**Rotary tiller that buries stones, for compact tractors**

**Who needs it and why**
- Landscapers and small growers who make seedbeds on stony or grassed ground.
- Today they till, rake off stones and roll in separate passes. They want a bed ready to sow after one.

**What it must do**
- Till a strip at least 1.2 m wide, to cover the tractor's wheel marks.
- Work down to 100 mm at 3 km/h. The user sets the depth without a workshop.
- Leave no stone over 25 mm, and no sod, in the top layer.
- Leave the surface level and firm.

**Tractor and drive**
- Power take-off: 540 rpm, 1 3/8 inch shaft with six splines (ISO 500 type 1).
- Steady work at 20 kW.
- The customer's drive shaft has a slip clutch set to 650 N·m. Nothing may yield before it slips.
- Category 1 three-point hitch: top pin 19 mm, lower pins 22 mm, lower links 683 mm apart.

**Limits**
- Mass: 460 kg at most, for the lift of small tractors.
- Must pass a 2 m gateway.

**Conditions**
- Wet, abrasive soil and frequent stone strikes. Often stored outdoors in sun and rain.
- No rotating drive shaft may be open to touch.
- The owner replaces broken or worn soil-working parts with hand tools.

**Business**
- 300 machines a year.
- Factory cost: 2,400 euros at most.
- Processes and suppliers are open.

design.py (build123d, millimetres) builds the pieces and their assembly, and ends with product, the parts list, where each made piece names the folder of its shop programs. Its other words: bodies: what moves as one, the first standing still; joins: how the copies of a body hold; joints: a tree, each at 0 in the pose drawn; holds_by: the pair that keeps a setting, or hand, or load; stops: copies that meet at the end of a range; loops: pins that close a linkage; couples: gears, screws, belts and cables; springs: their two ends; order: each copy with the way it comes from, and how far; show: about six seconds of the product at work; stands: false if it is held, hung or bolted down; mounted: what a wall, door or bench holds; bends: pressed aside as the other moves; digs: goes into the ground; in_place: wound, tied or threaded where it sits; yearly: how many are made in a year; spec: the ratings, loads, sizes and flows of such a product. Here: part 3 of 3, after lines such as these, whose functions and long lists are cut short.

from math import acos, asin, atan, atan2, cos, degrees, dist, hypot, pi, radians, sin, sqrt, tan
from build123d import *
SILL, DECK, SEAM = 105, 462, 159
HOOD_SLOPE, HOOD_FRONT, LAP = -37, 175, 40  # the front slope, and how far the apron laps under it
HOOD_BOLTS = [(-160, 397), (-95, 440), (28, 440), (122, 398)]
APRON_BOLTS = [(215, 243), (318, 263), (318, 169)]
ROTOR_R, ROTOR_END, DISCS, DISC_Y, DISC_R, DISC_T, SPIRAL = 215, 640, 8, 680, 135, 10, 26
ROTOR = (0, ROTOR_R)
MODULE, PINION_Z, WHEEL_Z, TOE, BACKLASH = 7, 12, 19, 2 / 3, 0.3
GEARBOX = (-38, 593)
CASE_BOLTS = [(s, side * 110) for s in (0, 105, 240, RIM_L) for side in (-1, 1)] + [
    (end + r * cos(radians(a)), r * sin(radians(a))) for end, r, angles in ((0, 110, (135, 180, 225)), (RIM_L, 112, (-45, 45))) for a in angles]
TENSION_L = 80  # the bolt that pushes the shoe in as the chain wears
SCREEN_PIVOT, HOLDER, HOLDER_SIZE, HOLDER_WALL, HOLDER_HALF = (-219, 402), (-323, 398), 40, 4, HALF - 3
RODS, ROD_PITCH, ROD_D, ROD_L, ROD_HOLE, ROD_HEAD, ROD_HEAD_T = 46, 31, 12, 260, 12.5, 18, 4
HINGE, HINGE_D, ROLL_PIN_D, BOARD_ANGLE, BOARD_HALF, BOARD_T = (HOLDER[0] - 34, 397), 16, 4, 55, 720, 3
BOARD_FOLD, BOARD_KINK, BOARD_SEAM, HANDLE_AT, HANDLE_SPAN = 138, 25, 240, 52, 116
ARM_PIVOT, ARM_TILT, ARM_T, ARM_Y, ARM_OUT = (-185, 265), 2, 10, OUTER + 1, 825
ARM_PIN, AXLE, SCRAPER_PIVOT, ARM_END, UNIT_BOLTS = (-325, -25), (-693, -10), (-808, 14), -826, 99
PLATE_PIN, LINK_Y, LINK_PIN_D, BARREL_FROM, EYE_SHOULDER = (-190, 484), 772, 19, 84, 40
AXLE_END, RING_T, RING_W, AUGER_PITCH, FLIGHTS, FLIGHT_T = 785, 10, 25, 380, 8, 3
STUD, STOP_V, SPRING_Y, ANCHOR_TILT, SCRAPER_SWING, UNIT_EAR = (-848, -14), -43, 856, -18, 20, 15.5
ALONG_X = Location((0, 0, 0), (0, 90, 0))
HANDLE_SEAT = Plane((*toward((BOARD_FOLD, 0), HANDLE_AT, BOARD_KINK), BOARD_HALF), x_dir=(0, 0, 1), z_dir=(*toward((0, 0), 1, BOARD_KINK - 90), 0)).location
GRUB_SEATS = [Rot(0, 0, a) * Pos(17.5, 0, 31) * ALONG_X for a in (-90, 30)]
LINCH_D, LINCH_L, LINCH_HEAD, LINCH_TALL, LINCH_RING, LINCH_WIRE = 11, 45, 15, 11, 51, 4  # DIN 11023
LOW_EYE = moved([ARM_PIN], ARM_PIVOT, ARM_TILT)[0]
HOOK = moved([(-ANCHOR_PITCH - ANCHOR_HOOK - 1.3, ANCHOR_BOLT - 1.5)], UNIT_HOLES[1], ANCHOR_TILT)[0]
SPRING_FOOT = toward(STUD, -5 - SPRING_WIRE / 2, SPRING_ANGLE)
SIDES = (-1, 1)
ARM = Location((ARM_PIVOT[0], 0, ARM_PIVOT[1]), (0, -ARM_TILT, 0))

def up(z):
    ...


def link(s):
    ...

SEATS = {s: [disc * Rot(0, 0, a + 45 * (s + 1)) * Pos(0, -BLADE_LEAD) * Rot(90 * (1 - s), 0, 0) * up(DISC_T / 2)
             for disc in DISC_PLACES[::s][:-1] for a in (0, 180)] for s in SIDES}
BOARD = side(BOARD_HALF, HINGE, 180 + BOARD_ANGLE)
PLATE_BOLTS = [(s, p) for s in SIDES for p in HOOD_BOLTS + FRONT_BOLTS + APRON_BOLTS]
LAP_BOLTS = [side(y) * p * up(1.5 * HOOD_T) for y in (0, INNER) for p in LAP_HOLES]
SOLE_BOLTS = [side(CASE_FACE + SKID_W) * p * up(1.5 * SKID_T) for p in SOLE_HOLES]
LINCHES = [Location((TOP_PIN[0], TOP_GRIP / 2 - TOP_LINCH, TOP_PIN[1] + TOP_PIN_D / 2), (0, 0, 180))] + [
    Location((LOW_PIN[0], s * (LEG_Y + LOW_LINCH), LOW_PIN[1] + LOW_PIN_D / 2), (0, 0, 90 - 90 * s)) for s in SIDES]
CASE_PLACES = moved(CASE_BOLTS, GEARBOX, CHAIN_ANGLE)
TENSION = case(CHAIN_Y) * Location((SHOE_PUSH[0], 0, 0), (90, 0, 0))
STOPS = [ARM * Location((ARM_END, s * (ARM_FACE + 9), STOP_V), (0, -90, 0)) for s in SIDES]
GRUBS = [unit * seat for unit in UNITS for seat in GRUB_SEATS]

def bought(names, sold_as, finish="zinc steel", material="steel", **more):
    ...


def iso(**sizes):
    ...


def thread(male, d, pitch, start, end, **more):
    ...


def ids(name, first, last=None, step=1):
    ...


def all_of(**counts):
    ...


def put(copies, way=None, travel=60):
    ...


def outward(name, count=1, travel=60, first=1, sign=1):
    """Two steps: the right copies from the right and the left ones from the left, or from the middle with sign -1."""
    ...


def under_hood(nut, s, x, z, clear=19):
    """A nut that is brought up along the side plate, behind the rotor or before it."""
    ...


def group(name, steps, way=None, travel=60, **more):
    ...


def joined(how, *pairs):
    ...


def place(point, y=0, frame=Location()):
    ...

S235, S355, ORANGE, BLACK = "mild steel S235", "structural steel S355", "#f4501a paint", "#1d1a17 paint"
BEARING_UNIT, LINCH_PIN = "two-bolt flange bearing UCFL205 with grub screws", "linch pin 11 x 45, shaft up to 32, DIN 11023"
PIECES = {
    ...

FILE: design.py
    **iso(Washer="ISO7089 M12", Plate_bolt="ISO4017 M12x35", Plate_nut="ISO7040 M12", Strip_bolt="ISO4017 M10x30", Strip_nut="ISO7040 M10", Sole_bolt="ISO4017 M10x25", Sole_nut="ISO7040 M10",
          Leg_washer="ISO7089 M14", Leg_bolt="ISO4017 M14x40", Leg_nut="ISO7040 M14", Apron_bolt="ISO4017 M10x20", Apron_nut="ISO7040 M10",
          Lower_block_bolt="ISO4017 M10x35", Lower_block_nut="ISO7040 M10", Upper_block_bolt="ISO4017 M10x40", Upper_block_nut="ISO7040 M10",
          Grub_screw="ISO4026 M6x5", Cap_bolt="ISO4017 M10x35", Cap_nut="ISO7040 M10", End_bolt="ISO4017 M12x40", End_screw="ISO4017 M8x20",
          Cap_screw="ISO4762 M8x20", Guard_bolt="ISO4017 M8x16", Bed_bolt="ISO4017 M10x35", Bed_nut="ISO7040 M10",
          Tension_bolt=f"ISO4017 M12x{TENSION_L}", Tension_nut="ISO4032 M12", Case_bolt="ISO4017 M8x30",
          Case_nut="ISO7040 M8", Screen_bolt="ISO4017 M12x50", Pivot_bolt="ISO4017 M12x40", Pivot_nut="ISO7040 M12", Buffer_nut="ISO7040 M10",
          Handle_bolt="ISO4017 M8x16", Stop_screw="ISO4017 M8x60", Stop_nut="ISO4032 M8", Unit_bolt="ISO4017 M12x45", Unit_washer="ISO7089 M12", Unit_nut="ISO7040 M12",
          Spring_stud="ISO4017 M10x60", Stud_nut="ISO7040 M10"),
    **bought("Blade bolt", "hexagon bolt M12 x 35, class 12.9, zinc flake", threads=[thread(True, 12, 1.75, -35, 0)]),  # tightened to 130 N m
    **bought("Blade nut", "all-metal lock nut M12, ISO 7042, class 12", threads=[thread(False, 12, 1.75, 0, 12)]),
    "O-ring": {"bought": "ORING 35x2.5", "material": "rubber NBR", "finish": "black rubber"},
    **bought("Mesh", "expanded steel, diamonds 122 x 54, strands 3 x 9", BLACK, S235),  # sold by the sheet; it is cut, wrapped round the rings and welded
    "Lid bolt": {"bought": "ISO4017 M8x20", "finish": "blackened steel"},
    **bought("Foot bolt, Tray bolt", "locking bolt with serrated flange M10 x 25", threads=[thread(True, 10, 1.5, -25, 0)]),
    **bought("Bracket bolt", "locking bolt with serrated flange M10 x 20", threads=[thread(True, 10, 1.5, -20, 0)]),
    **bought("Lock washer", "split lock washer DIN 127 B8", material="spring steel"),
    **bought("Guard washer", "large washer ISO7093 M8"),
    **bought("Bonded seal", "sealing washer M10, steel with a bonded nitrile lip"),
    **bought("Large bonded seal", "sealing washer M12, steel with a bonded nitrile lip"),
    **bought("Plug ring", "sealing ring DIN 7603 A16 x 20", "copper", "copper"),
    **bought("Small plug ring", "sealing ring DIN 7603 A10 x 14", "copper", "copper"),
    **bought("Shim", "shim ring DIN 988, 35 x 45 x 0.5", "steel"),
    **bought("Rivet nut", "blind rivet nut M8, reduced head, grip 3 to 5.5", threads=[thread(False, 8, 1.25, -19, -11)]),
    **bought("Pivot washer", "large washer ISO7093 M12"),
    **bought("Linch pin", LINCH_PIN, material="mild steel"),
    **bought("Linch ring", LINCH_PIN, material="spring steel"),
    **bought("R-clip", "R-clip 4 mm, for 16 to 20 mm pin, DIN11024, zinc-plated", material="spring steel", flexible=True),
    **bought("Spring pin", "slotted spring pin ISO8752 4 x 22", material="spring steel"),
    **bought("Wing screw", "wing screw M8 x 40, DIN 316", threads=[thread(True, 8, 1.25, -40, 0)]),
    **bought("Breather", "filler plug M16x1.5 with breather", "blackened steel", threads=[thread(True, 16, 1.5, -12, 0)]),
    **bought("Oil plug", "screw plug DIN910 M16x1.5", "blackened steel", threads=[thread(True, 16, 1.5, -12, 0)]),
    **bought("Small plug", "screw plug DIN910 M10x1", "blackened steel", threads=[thread(True, 10, 1, -8, 0)]),
    **bought("Grease nipple", "drive-in grease nipple, ribbed shank of 6"),
    **bought("Drive bearing outer, Drive bearing inner", "spherical roller bearing 22209, 45 x 85 x 23", "bright steel", "bearing steel"),
    **bought("Idle bearing outer, Idle bearing inner", "spherical roller bearing 21306, 30 x 72 x 19", "bright steel", "bearing steel"),
    **bought("Gear bearing outer, Gear bearing inner", "tapered roller bearing 30207 J2, 35 x 72 x 18.25", "bright steel", "bearing steel"),
    **{f"{n} seal": {"bought": f"rotary shaft seal {size}, type AS, nbr", "material": "rubber NBR", "finish": "black rubber"} for n, size in
       dict(Drive="55 x 72 x 8", Idle="55 x 72 x 8", Side="35 x 52 x 7", Input="35 x 72 x 10").items()},
    **{f"{n} circlip": {"bought": name, "material": "spring steel", "finish": "blackened steel"} for n, name in
       dict(Drive="bore circlip DIN 472 85 x 3", Pinion="shaft circlip DIN 471 35 x 1.5", Shoe="shaft circlip DIN 471 12 x 1").items()},
    **bought("Chain", "roller chain ANSI 80HE, heavy plates, hardened pins, 93 kN, 44 pitches", "grey steel", grams=3500),
    **bought("Roller bearing", BEARING_UNIT, BLACK, "cast iron"),
    **bought("Roller bearing ring", BEARING_UNIT, "bright steel", "bearing steel",
             threads=[{"male": False, "d": 6, "pitch": 1, "from": list(p.position), "to": list((p * up(-5)).position)} for p in GRUB_SEATS]),
    **bought("Buffer", "rubber bump stop 50 x 56, M10 stud", "black rubber", "rubber EPDM"),
    **bought("Buffer stud", "rubber bump stop 50 x 56, M10 stud", threads=[thread(True, 10, 1.5, 0, 24)]),
    **bought("Input guard", "PTO guard cone 215 x 190", "black plastic", "HDPE"),

    **bought("Handle", "bridge handle, M8 inserts 116 apart", "black plastic", "PA6-GF30",
             threads=[{"male": False, "d": 8, "pitch": 1.25, "from": [s * HANDLE_SPAN / 2, 0, 0], "to": [s * HANDLE_SPAN / 2, 0, 16]} for s in SIDES]),
    **bought("Spring", "tension spring, wire 2.5, outside 22, 20 coils, free length 140 over the hooks", material="spring steel", flexible=True),
    **bought("Turnbuckle, Turnbuckle eye", "self-locking turnbuckle M20 left and right, ball eyes 19, tommy bar and jam nut", "brass"),
}

UP, DOWN, LEFT, RIGHT, FRONT, REAR = (0, 0, 1), (0, 0, -1), (0, 1, 0), (0, -1, 0), (1, 0, 0), (-1, 0, 0)
way_of = lambda place, sign=1: [round(sign * c, 4) for c in Plane(place).z_dir]
BLADES = 2 * (DISCS - 1)
HANDS = {1: "right", 2: "left"}
bearing = lambda name, i=1: f"{name} bearing outer-{i}, {name} bearing inner-{i}"

# The PTO shaft, whose slip clutch limits the drive to 650 N m, is sold apart; oil and grease are not drawn
# The rotor is welded in a jig that holds its journals in line, then straightened and balanced
product = {
    "name": "Tractor-mounted stone burier, 145 cm",
    "yearly": 300,
    "pieces": PIECES,

    "bodies": {
        "frame": ["Hood right-1"],  # also the chain's shoe, which swings on its pin as the tension bolt is screwed in, by up to 39
        "input": ["Pinion shaft-1", "Pinion circlip-1"] + ids("Shim", 3, 4) + ids("Gear bearing inner", 3, 4),
        "cross": all_of(Bevel_wheel=1, Output_shaft=1, Wheel_spacer=1, Gear_bearing_inner=2, Shim=2, Coupling=1, Cross_shaft=1, Top_sprocket=1)
        + ["O-ring-1", "Drive bearing inner-2", "End plate-2"] + ids("Lock washer", 3, 4) + ids("End screw", 3, 4),
        "rotor": all_of(Rotor_tube=1, Rotor_disc=DISCS, Drive_stub=1, Idle_stub=1, Wrap_guard=2, Seal_sleeve=2, Blade_right=BLADES, Blade_left=BLADES, Blade_bolt=4 * BLADES, Blade_nut=4 * BLADES,
                        Drive_bearing_inner=1, Idle_bearing_inner=1, Low_sprocket=1, End_washer=1, End_bolt=1, End_plate=1, Lock_washer=2, End_screw=2),
        "screen": all_of(Holder=1, Holder_arm=2, Lever=2, Lever_tab=2, Holder_knuckle=3, Buffer=2, Buffer_stud=2, Buffer_nut=2, Rod=RODS,
                         Long_pad=1, Short_pad=2, Long_clamp=1, Short_clamp=2, Rivet_nut=6, Wing_screw=6),
        "hinge rod": all_of(Hinge_rod=1, Spring_pin=2),
        "board": all_of(Board=1, Board_end=1, Board_knuckle=3, Handle=1, Handle_bolt=2),
        "arms": all_of(Arm_right=1, Arm_left=1, Arm_pin=2, Stop_boss=2, Stop_screw=2, Stop_nut=2, Roller_bearing=2, Anchor=2, Unit_bolt=4, Unit_washer=4, Unit_nut=4)
        + ids("R-clip", 3, 4) + ids("Sleeve", 5, 6) + ids("Pivot washer", 5, 6) + ids("Pivot bolt", 3, 4) + ids("Pivot nut", 5, 6),
        "roller": all_of(Axle_tube=1, Axle_stub=2, Flight=FLIGHTS, Spider=2, Ring=3, Mesh=2, Roller_bearing_ring=2, Grub_screw=4),
        "scraper": all_of(Scraper=1, Scraper_lever=2, Spring_stud=2, Stud_nut=4),
        "right link": ["Turnbuckle-1"], "right eye": ["Turnbuckle eye-1"], "left link": ["Turnbuckle-2"], "left eye": ["Turnbuckle eye-2"],
        **{f"linch ring {i}": [f"Linch ring-{i}"] for i in (1, 2, 3)},
    },
    # The screws in the gearbox, the guard, the handle and the rotor's idle end are set with thread locker
    "joins": joined(  # all welds are MIG
        "weld",
        ("Hood right-1", "Hood left-1, Hood flange-1, Cheek-1, Fork-1, Rail foot-1, Rail foot-3"), ("Hood left-1", "Hood flange-2, Cheek-2, Fork-2, Rail foot-2, Rail foot-4"),
        ("Deflector-1", all_of(Hood_right=1, Hood_left=1, Hood_flange=2)),
        ("Front tube-1", all_of(Hood_flange=2, Cheek=2, Fork=2)), ("Rail-1", ids("Rail foot", 1, 2)), ("Rail-2", ids("Rail foot", 3, 4)),
        ("Right plate-1", "Plate pin-1"), ("Left plate-1", "Plate pin-2, Shoe pin-1"), ("Apron-1", "Apron-2, Apron end-1"), ("Apron-2", "Apron end-2"),
        ("Beam-1", all_of(Leg_right=1, Leg_left=1, Ear=2)), ("Leg right-1", "Beam cap-1"), ("Leg left-1", "Beam cap-2"),
        ("Rotor tube-1", ids("Rotor disc", 2, DISCS - 1) + all_of(Drive_stub=1, Idle_stub=1)),
        ("Rotor disc-1", "Idle stub-1, Wrap guard-1"), (f"Rotor disc-{DISCS}", "Drive stub-1, Wrap guard-2"),
        ("Cover right-1", "Cover right-2, Cover end-1, Cover bracket-1"), ("Cover left-1", "Cover left-2, Cover tab-1, Cover tab-2, Cover bracket-2"),
        ("Case wall-1", "Case flange-1, Case lid-1, Screw boss-1"), ("Skid-1", "Case flange-1, Case wall-1"), ("Case lid-1", all_of(Plug_boss=3)),
        ("Holder-1", all_of(Holder_arm=2, Lever=2, Holder_knuckle=3)), ("Lever-1", "Lever tab-1"), ("Lever-2", "Lever tab-2"),
        ("Board-1", all_of(Board_end=1, Board_knuckle=2)), ("Board end-1", "Board knuckle-3"),
        ("Arm right-1", "Arm pin-1, Stop boss-1"), ("Arm left-1", "Arm pin-2, Stop boss-2"), ("Scraper-1", all_of(Scraper_lever=2)),
        ("Axle tube-1", all_of(Axle_stub=2, Flight=FLIGHTS, Spider=2)), ("Ring-1", "Spider-1, Mesh-1"), ("Ring-3", "Spider-2, Mesh-2"), ("Ring-2", all_of(Mesh=2)),
    ) + joined(
        "press",
        ("Drive block-1", "Drive bearing outer-1, Drive seal-1"), ("Drive block-2", "Drive bearing outer-2, Drive seal-2"), ("Idle block-1", "Idle seal-1"),
        ("Side cap-1", "Gear bearing outer-1, Side seal-1"), ("Side cap-2", "Gear bearing outer-2, Side seal-2"), ("Nose-1", "Gear bearing outer-3, Gear bearing outer-4, Input seal-1"),
        ("Drive stub-1", "Seal sleeve-2, Drive bearing inner-1"), ("Idle stub-1", "Seal sleeve-1, Idle bearing inner-1"), ("Cross shaft-1", "Drive bearing inner-2, Coupling-1"), ("Bearing cap-1", "Grease nipple-1"),
        ("Output shaft-1", ids("Gear bearing inner", 1, 2)), ("Pinion shaft-1", ids("Gear bearing inner", 3, 4)), ("Hinge rod-1", all_of(Spring_pin=2)),
    ) + joined(
        "snap",
        ("Drive block-1", "Drive circlip-1"), ("Drive block-2", "Drive circlip-2"), ("Pinion shaft-1", "Pinion circlip-1"), ("Shoe pin-1", "Shoe circlip-1"),
        ("Plate pin-1", "R-clip-1"), ("Plate pin-2", "R-clip-2"), ("Arm pin-1", "R-clip-3"), ("Arm pin-2", "R-clip-4"),
    ) + joined("crimp", ("Holder-1", all_of(Rivet_nut=6))),  # upset from one side with a mandrel
    "joints": [
        {"name": "pto", "type": "hinge", "on": "frame", "moves": "input", "at": place(GEARBOX), "axis": FRONT},
        {"name": "cross", "type": "hinge", "on": "frame", "moves": "cross", "at": place(GEARBOX), "axis": RIGHT},
        {"name": "rotor", "type": "hinge", "on": "frame", "moves": "rotor", "at": place(ROTOR), "axis": RIGHT},
        {"name": "screen", "type": "hinge", "on": "frame", "moves": "screen", "at": place(SCREEN_PIVOT), "axis": LEFT, "range": [0, 10], "holds_by": "load"},
        {"name": "hinge rod", "type": "hinge", "on": "screen", "moves": "hinge rod", "at": place(HINGE), "axis": LEFT},
        {"name": "board", "type": "hinge", "on": "screen", "moves": "board", "at": place(HINGE), "axis": LEFT, "range": [0, 156], "holds_by": "load"},
        # The arms and links don't turn all round: they follow the turnbuckles, the arms by about 14 degrees each way
        {"name": "depth", "type": "hinge", "on": "frame", "moves": "arms", "at": place(ARM_PIVOT), "axis": LEFT},
        {"name": "roller", "type": "hinge", "on": "arms", "moves": "roller", "at": place(AXLE, 0, ARM), "axis": LEFT},
        {"name": "scraper", "type": "hinge", "on": "arms", "moves": "scraper", "at": place(SCRAPER_PIVOT, 0, ARM), "axis": LEFT, "range": [0, SCRAPER_SWING]},
        *[joint for (i, hand), s in zip(HANDS.items(), SIDES) for joint in (
            {"name": f"{hand} link", "type": "hinge", "on": "frame", "moves": f"{hand} link", "at": place(PLATE_PIN, s * LINK_Y), "axis": LEFT},
            {"name": f"{hand} length", "type": "slide", "on": f"{hand} link", "moves": f"{hand} eye", "at": place(LOW_EYE, s * LINK_Y),
             "axis": list(link(s).z_dir), "range": [EYE_SHOULDER - BARREL_FROM, 40], "holds_by": [f"Turnbuckle-{i}", f"Turnbuckle eye-{i}"]})],
        *[{"name": f"linch ring {i}", "type": "hinge", "on": "frame", "moves": f"linch ring {i}", "at": list((p * up(LINCH_TALL / 2)).position),
           "axis": list(Plane(p).x_dir), "range": [0, 170], "holds_by": [f"Linch pin-{i}", f"Linch ring-{i}"]} for i, p in enumerate(LINCHES, 1)],
    ],
    "stops": [{"joint": "screen", "at": 0, "between": ["Holder-1", "Hood flange-1"]}, {"joint": "board", "at": 0, "between": ["Board-1", "Hood flange-1"]},
              {"joint": "board", "at": 156, "between": ["Board-1", "Lever-1"]}, {"joint": "scraper", "at": 0, "between": ["Scraper-1", "Stop screw-1"]},
              {"joint": "scraper", "at": SCRAPER_SWING, "between": ["Scraper lever-1", "Roller bearing-1"]}],
    "loops": [{"between": [f"{hand} eye", "arms"], "at": place(LOW_EYE, s * LINK_Y), "axis": LEFT} for hand, s in zip(HANDS.values(), SIDES)],
    "couples": [{"follows": "cross", "drive": "pto", "ratio": PINION_Z / WHEEL_Z, "between": ["Bevel wheel-1", "Pinion shaft-1"]},
                {"follows": "rotor", "drive": "cross", "between": ["Low sprocket-1", "Top sprocket-1"], "belt": "Chain-1"}],
    "bends": [["Buffer-1", "Hood right-1"], ["Buffer-2", "Hood left-1"]],
    "springs": [{"copy": f"Spring-{i}", "from": ["scraper", place(SPRING_FOOT, s * SPRING_Y, ARM)], "to": ["arms", place(HOOK, s * SPRING_Y, ARM)]} for i, s in zip(HANDS, SIDES)],
    "order": [
        *group("hood", [put("Hood right-1"), put("Hood left-1", LEFT), put("Deflector-1", DOWN, 150), put(all_of(Cheek=2, Fork=2), UP, 150), put("Front tube-1", LEFT, 1200),
                        *outward("Hood flange"), put(all_of(Rail_foot=4), UP), put(all_of(Rail=2), UP)]),
        *group("rotor", [
            put("Rotor tube-1"), *[put(f"Rotor disc-{i}", LEFT, 1200) for i in range(2, DISCS)], put("Drive stub-1", LEFT, 100), put("Idle stub-1", RIGHT, 100),
            put("Rotor disc-1", RIGHT, 120), put(f"Rotor disc-{DISCS}", LEFT, 120), *outward("Wrap guard", 1, 120), *outward("Seal sleeve", 1, 120),
            *[step for i, (blade, seat) in enumerate(zip(all_of(Blade_right=BLADES, Blade_left=BLADES), SEATS[-1] + SEATS[1])) for step in (
                put(blade, way_of(seat * ALONG_X), 200), put(ids("Blade bolt", 2 * i + 1, 2 * i + 2), way_of(seat), 36),
                put(ids("Blade nut", 2 * i + 1, 2 * i + 2), way_of(seat, -1), 20))]], DOWN, 450),
        *group("left side", [
            put("Left plate-1"), put("Plate pin-2, Shoe pin-1", LEFT),
            *[step for i in (1, 2) for step in group(f"drive block {i}", [
                put(f"Drive block-{i}"), put(f"Drive seal-{i}", LEFT), put(bearing("Drive", i), LEFT), put(f"Drive circlip-{i}", LEFT), put(f"Block gasket-{i}", LEFT)], RIGHT)],
            put(ids("Bonded seal", 1, 6), RIGHT), put(ids("Bonded seal", 7, 12), LEFT), put(ids("Lower block bolt", 1, 6), RIGHT), put(ids("Lower block nut", 1, 6), LEFT), put(ids("Upper block bolt", 1, 2), LEFT), put(ids("Upper block nut", 1, 2), RIGHT)], LEFT, 100),
        *group("right side", [put("Right plate-1"), put("Plate pin-1", RIGHT), put(ids("Cap bolt", 1, 4), LEFT)], RIGHT),
        *group("idle block", [put("Idle block-1"), put("Idle seal-1", RIGHT), put(bearing("Idle"), RIGHT)], RIGHT),
        put("End washer-1", RIGHT), put("End bolt-1", RIGHT), *group("bearing cap", [put("Bearing cap-1"), put("Grease nipple-1", RIGHT)], RIGHT), put(ids("Cap nut", 1, 4), RIGHT),
        *outward("Front plate"), *group("apron", [put("Apron-1"), put("Apron-2", LEFT), *outward("Apron end")], way_of(Rot(0, 90 - HOOD_SLOPE, 0)), 200),
        put(ids("Apron bolt", 1, 6), way_of(LAP_BOLTS[0]), 22), put(ids("Apron nut", 1, 6), way_of(LAP_BOLTS[0], -1), 20),
        put(ids("Washer", 1, 9), RIGHT), put(ids("Washer", 10, 16) + ids("Large bonded seal", 1, 2), LEFT), *outward("Plate bolt", 9),
        *[under_hood(nut, s, *p) if p in HOOD_BOLTS + APRON_BOLTS[1:] else put(nut, (0, -s, 0), 22) for nut, (s, p) in zip(all_of(Plate_nut=18), PLATE_BOLTS)],
        put("Wear strip-1", RIGHT), put(ids("Strip bolt", 1, 2), RIGHT), put(ids("Strip nut", 1, 2), LEFT, 20),
        *group("cross shaft", [put("Cross shaft-1"), put("Coupling-1", RIGHT, 80), put("O-ring-1", RIGHT)], RIGHT, 100),
        *group("left cover", [put("Cover left-1"), put("Cover left-2", DOWN), put("Cover tab-1, Cover tab-2", LEFT), put("Cover bracket-2", UP)], RIGHT, 620),
        put(ids("Upper block bolt", 3, 6), LEFT), *[put(nut, RIGHT, 20) for nut in ids("Upper block nut", 3, 6)],
        *group("gearbox", [
            put("Housing-1"), {"put": ["Bevel wheel-1"], "path": [[0, -39, 0], [-160, 0, 0]]},
            *group("output", [put("Output shaft-1"), put("Wheel spacer-1", LEFT, 150), put("Shim-1", RIGHT)], RIGHT, 260), put("Shim-2", LEFT, 120),
            *[step for i, s in zip(HANDS, SIDES) for step in group(f"side cap {i}", [
                put(f"Side cap-{i}"), put(bearing("Gear", i), (0, -s, 0)), put(f"Side seal-{i}", (0, s, 0)), put(f"Cap gasket-{i}", (0, -s, 0))], (0, s, 0), 120)],
            *group("input", [put("Nose-1"), put("Gear bearing outer-3", REAR), put("Gear bearing outer-4", FRONT),
                             *group("pinion", [put("Pinion shaft-1"), put("Shim-3", FRONT, 200), put("Gear bearing inner-3", FRONT, 200)], REAR, 200),
                             put("Gear bearing inner-4", FRONT, 140), put("Shim-4", FRONT, 120), put("Pinion circlip-1", FRONT, 120), put("Input seal-1", FRONT, 120), put("Cap gasket-3", REAR)], FRONT),
            put(ids("Cap screw", 1, 4), FRONT), put(ids("Cap screw", 5, 8), LEFT), put(ids("Cap screw", 9, 12), RIGHT),
            put("Lid gasket-1", REAR), put("Gearbox lid-1", REAR), put(all_of(Plug_ring=1, Small_plug_ring=2), REAR), put(all_of(Lid_bolt=4, Breather=1, Small_plug=2), REAR),
            put("Input guard-1", FRONT, 110), put(ids("Guard washer", 1, 2), FRONT, 200), put(ids("Guard bolt", 1, 2), FRONT, 200),
            put("Gearbox bed-1", DOWN), put(ids("Foot bolt", 1, 4), DOWN), put("Tray right-1, Tray left-1", DOWN), put(ids("Bed bolt", 1, 4), DOWN), put(ids("Bed nut", 1, 4), UP, 20)], path=[[0, -68, 0], [0, 0, 10], [-600, 0, 0]]),
        put("Rail strip-1", REAR), put("Rail strip-2", FRONT), put(ids("Tray bolt", 1, 4), UP),
        *group("right cover", [put("Cover right-1"), put("Cover right-2", DOWN), put("Cover end-1", RIGHT), put("Cover bracket-1", UP)], path=[[0, -10, 0], [0, 0, 150]]),
        put(ids("Bracket bolt", 1, 4), UP),
        put("Top sprocket-1, Low sprocket-1", LEFT), put(ids("End plate", 1, 2), LEFT), put(ids("Lock washer", 1, 4), LEFT), put(ids("End screw", 1, 4), LEFT),
        put("Shoe-1", LEFT), put("Shoe circlip-1", LEFT), {"put": ["Chain-1"], "in_place": "opened"}, put("Case gasket-1", LEFT, 80),
        *group("chain case", [put("Case flange-1"), put("Case wall-1", LEFT), put("Case lid-1", LEFT), put(ids("Plug boss", 1, 3), LEFT), put("Screw boss-1", way_of(TENSION)), put("Skid-1", DOWN), put("Sole-1", DOWN),
                             *[step for i, p in enumerate(SOLE_BOLTS, 1) for step in (put(f"Sole bolt-{i}", way_of(p), 35), put(f"Sole nut-{i}", way_of(p, -1), 20))]], LEFT, 80),
        put(ids("Case bolt", 1, len(CASE_BOLTS)), LEFT), *[under_hood(nut, 1, x, z, 28 if z > 300 else 16) if ROTOR_R < z < DECK else put(nut, RIGHT, 20) for nut, (x, z) in zip(all_of(Case_nut=len(CASE_BOLTS)), CASE_PLACES)],
        put(ids("Plug ring", 2, 4), LEFT), put("Breather-2, Oil plug-1, Oil plug-2", LEFT),
        *group("tensioner", [put("Tension bolt-1"), put("Tension nut-1", way_of(TENSION, -1)), put("Large bonded seal-3", way_of(TENSION, -1))], way_of(TENSION)),
        *group("headstock", [put("Beam-1"), put("Leg right-1", RIGHT, 130), put("Leg left-1", LEFT, 130), *outward("Beam cap"), put(ids("Ear", 1, 2), UP, 80)], UP, 250),
        *outward("Leg washer", 3), *outward("Leg bolt", 3), *outward("Leg nut", 3, 25, sign=-1),
        put("Top pin-1", LEFT, 120), put(ids("Hitch sleeve", 1, 2), FRONT), *outward("Lower pin", 1, 200, sign=-1),
        *[put(f"Linch pin-{i}, Linch ring-{i}", UP) for i in (1, 2, 3)],  # each goes in with its ring swung up
        *group("screen", [
            put("Holder-1"), put(ids("Holder arm", 1, 2), FRONT), put(ids("Lever", 1, 2), UP), put(ids("Lever tab", 1, 2), FRONT), put(ids("Holder knuckle", 1, 3), REAR),
            *[put(f"Buffer-{i}, Buffer stud-{i}", DOWN) for i in HANDS], put(ids("Buffer nut", 1, 2), UP), *outward("Sleeve"),
            put(ids("Rivet nut", 1, 6), UP), put(ids("Rod", 1, RODS), UP, 280), put(all_of(Long_pad=1, Short_pad=2), UP), put(all_of(Long_clamp=1, Short_clamp=2), UP), put(ids("Wing screw", 1, 6), UP)], REAR, 300),
        *outward("Washer", first=17), *outward("Screen bolt"),
        *[{"put": [f"Pivot {name}-{i}"], "path": [[0, -22 * s, 0], [0, 0, -50], [-40, 0, 0], [0, 0, -350]]} for name in ("washer", "nut") for i, s in zip(HANDS, SIDES)],
        *group("board", [put("Board-1"), put("Board end-1", LEFT), put(ids("Board knuckle", 1, 3), UP), put("Handle-1", way_of(BOARD * HANDLE_SEAT)), put(ids("Handle bolt", 1, 2), way_of(BOARD * HANDLE_SEAT, -1))], REAR, 100),
        put("Hinge rod-1", RIGHT, 1450), put(ids("Spring pin", 1, 2), UP, 30),
        *group("roller", [
            put("Axle tube-1"), *outward("Axle stub"), *[put(f"Flight-{i}", LEFT, 1600) for i in range(1, FLIGHTS + 1)], *outward("Spider"),
            put("Ring-2", LEFT, 850), put("Ring-1", RIGHT), put("Ring-3", LEFT), *outward("Mesh", 1, 820)], REAR, 100),
        *group("scraper", [put("Scraper-1"), *outward("Scraper lever"), *outward("Spring stud", sign=-1), put("Stud nut-1", RIGHT), put("Stud nut-3", LEFT), *outward("Sleeve", first=5)], REAR, 100),
        *[step for (i, hand), s in zip(HANDS.items(), SIDES) for away, back in [((0, s, 0), (0, -s, 0))] for step in (
            *group(f"{hand} arm", [
                put(f"Arm {hand}-1"), put(f"Arm pin-{i}, Stop boss-{i}", away), put(f"Roller bearing-{i}, Roller bearing ring-{i}", back),
                *[put(f"Grub screw-{n}", way_of(GRUBS[n - 1])) for n in (2 * i - 1, 2 * i)], put(f"Anchor-{i}", away),
                put(ids("Unit bolt", 2 * i - 1, 2 * i), away), put(ids("Unit washer", 2 * i - 1, 2 * i), back), put(ids("Unit nut", 2 * i - 1, 2 * i), back),
                *group(f"{hand} stop", [put(f"Stop screw-{i}"), put(f"Stop nut-{i}", way_of(STOPS[0], -1))], way_of(STOPS[0])), put(f"Sleeve-{i + 2}", away)], away, 100),
            put(f"Pivot washer-{i + 2}", away), put(f"Pivot washer-{i + 4}", UP, 200), put(ids("Pivot bolt", i, i + 2, 2), away), put(f"Pivot nut-{i + 2}", back, 20),
            {"put": [f"Pivot nut-{i + 4}"], "path": [[0, -16 * s, 0], [0, 0, 32], [0, 20 * s, 0], [0, 0, 200]]},
            put(f"Spring-{i}", away, 40), put(f"Stud nut-{2 * i}", away),
            put(f"Turnbuckle-{i}, Turnbuckle eye-{i}", away), put(f"R-clip-{i}", (-s, 0, 0)), put(f"R-clip-{i + 2}", way_of(ARM)))],
    ],
    "show": [{"move": {"pto": 1800, "roller": 360}, "seconds": 3, "steady": True}, {"move": {"screen": 8, "board": 30, "scraper": 12}, "seconds": 1},
             {"move": {"screen": 0, "board": 0, "scraper": 0}, "seconds": 0.7}, {"move": {"right length": -25}, "seconds": 1.5}],
    "stands": False,
    "mounted": ["Top pin-1", "Lower pin-1", "Lower pin-2"],
    "digs": all_of(Blade_right=BLADES, Blade_left=BLADES),
    "spec": {"size": [1509, 1748, 980], "grams": 414000,
             "loads": [{"joint": "pto", "newton_metres": 650}, {"on": "Axle tube-1", "newtons": 2500, "way": UP}]},
}
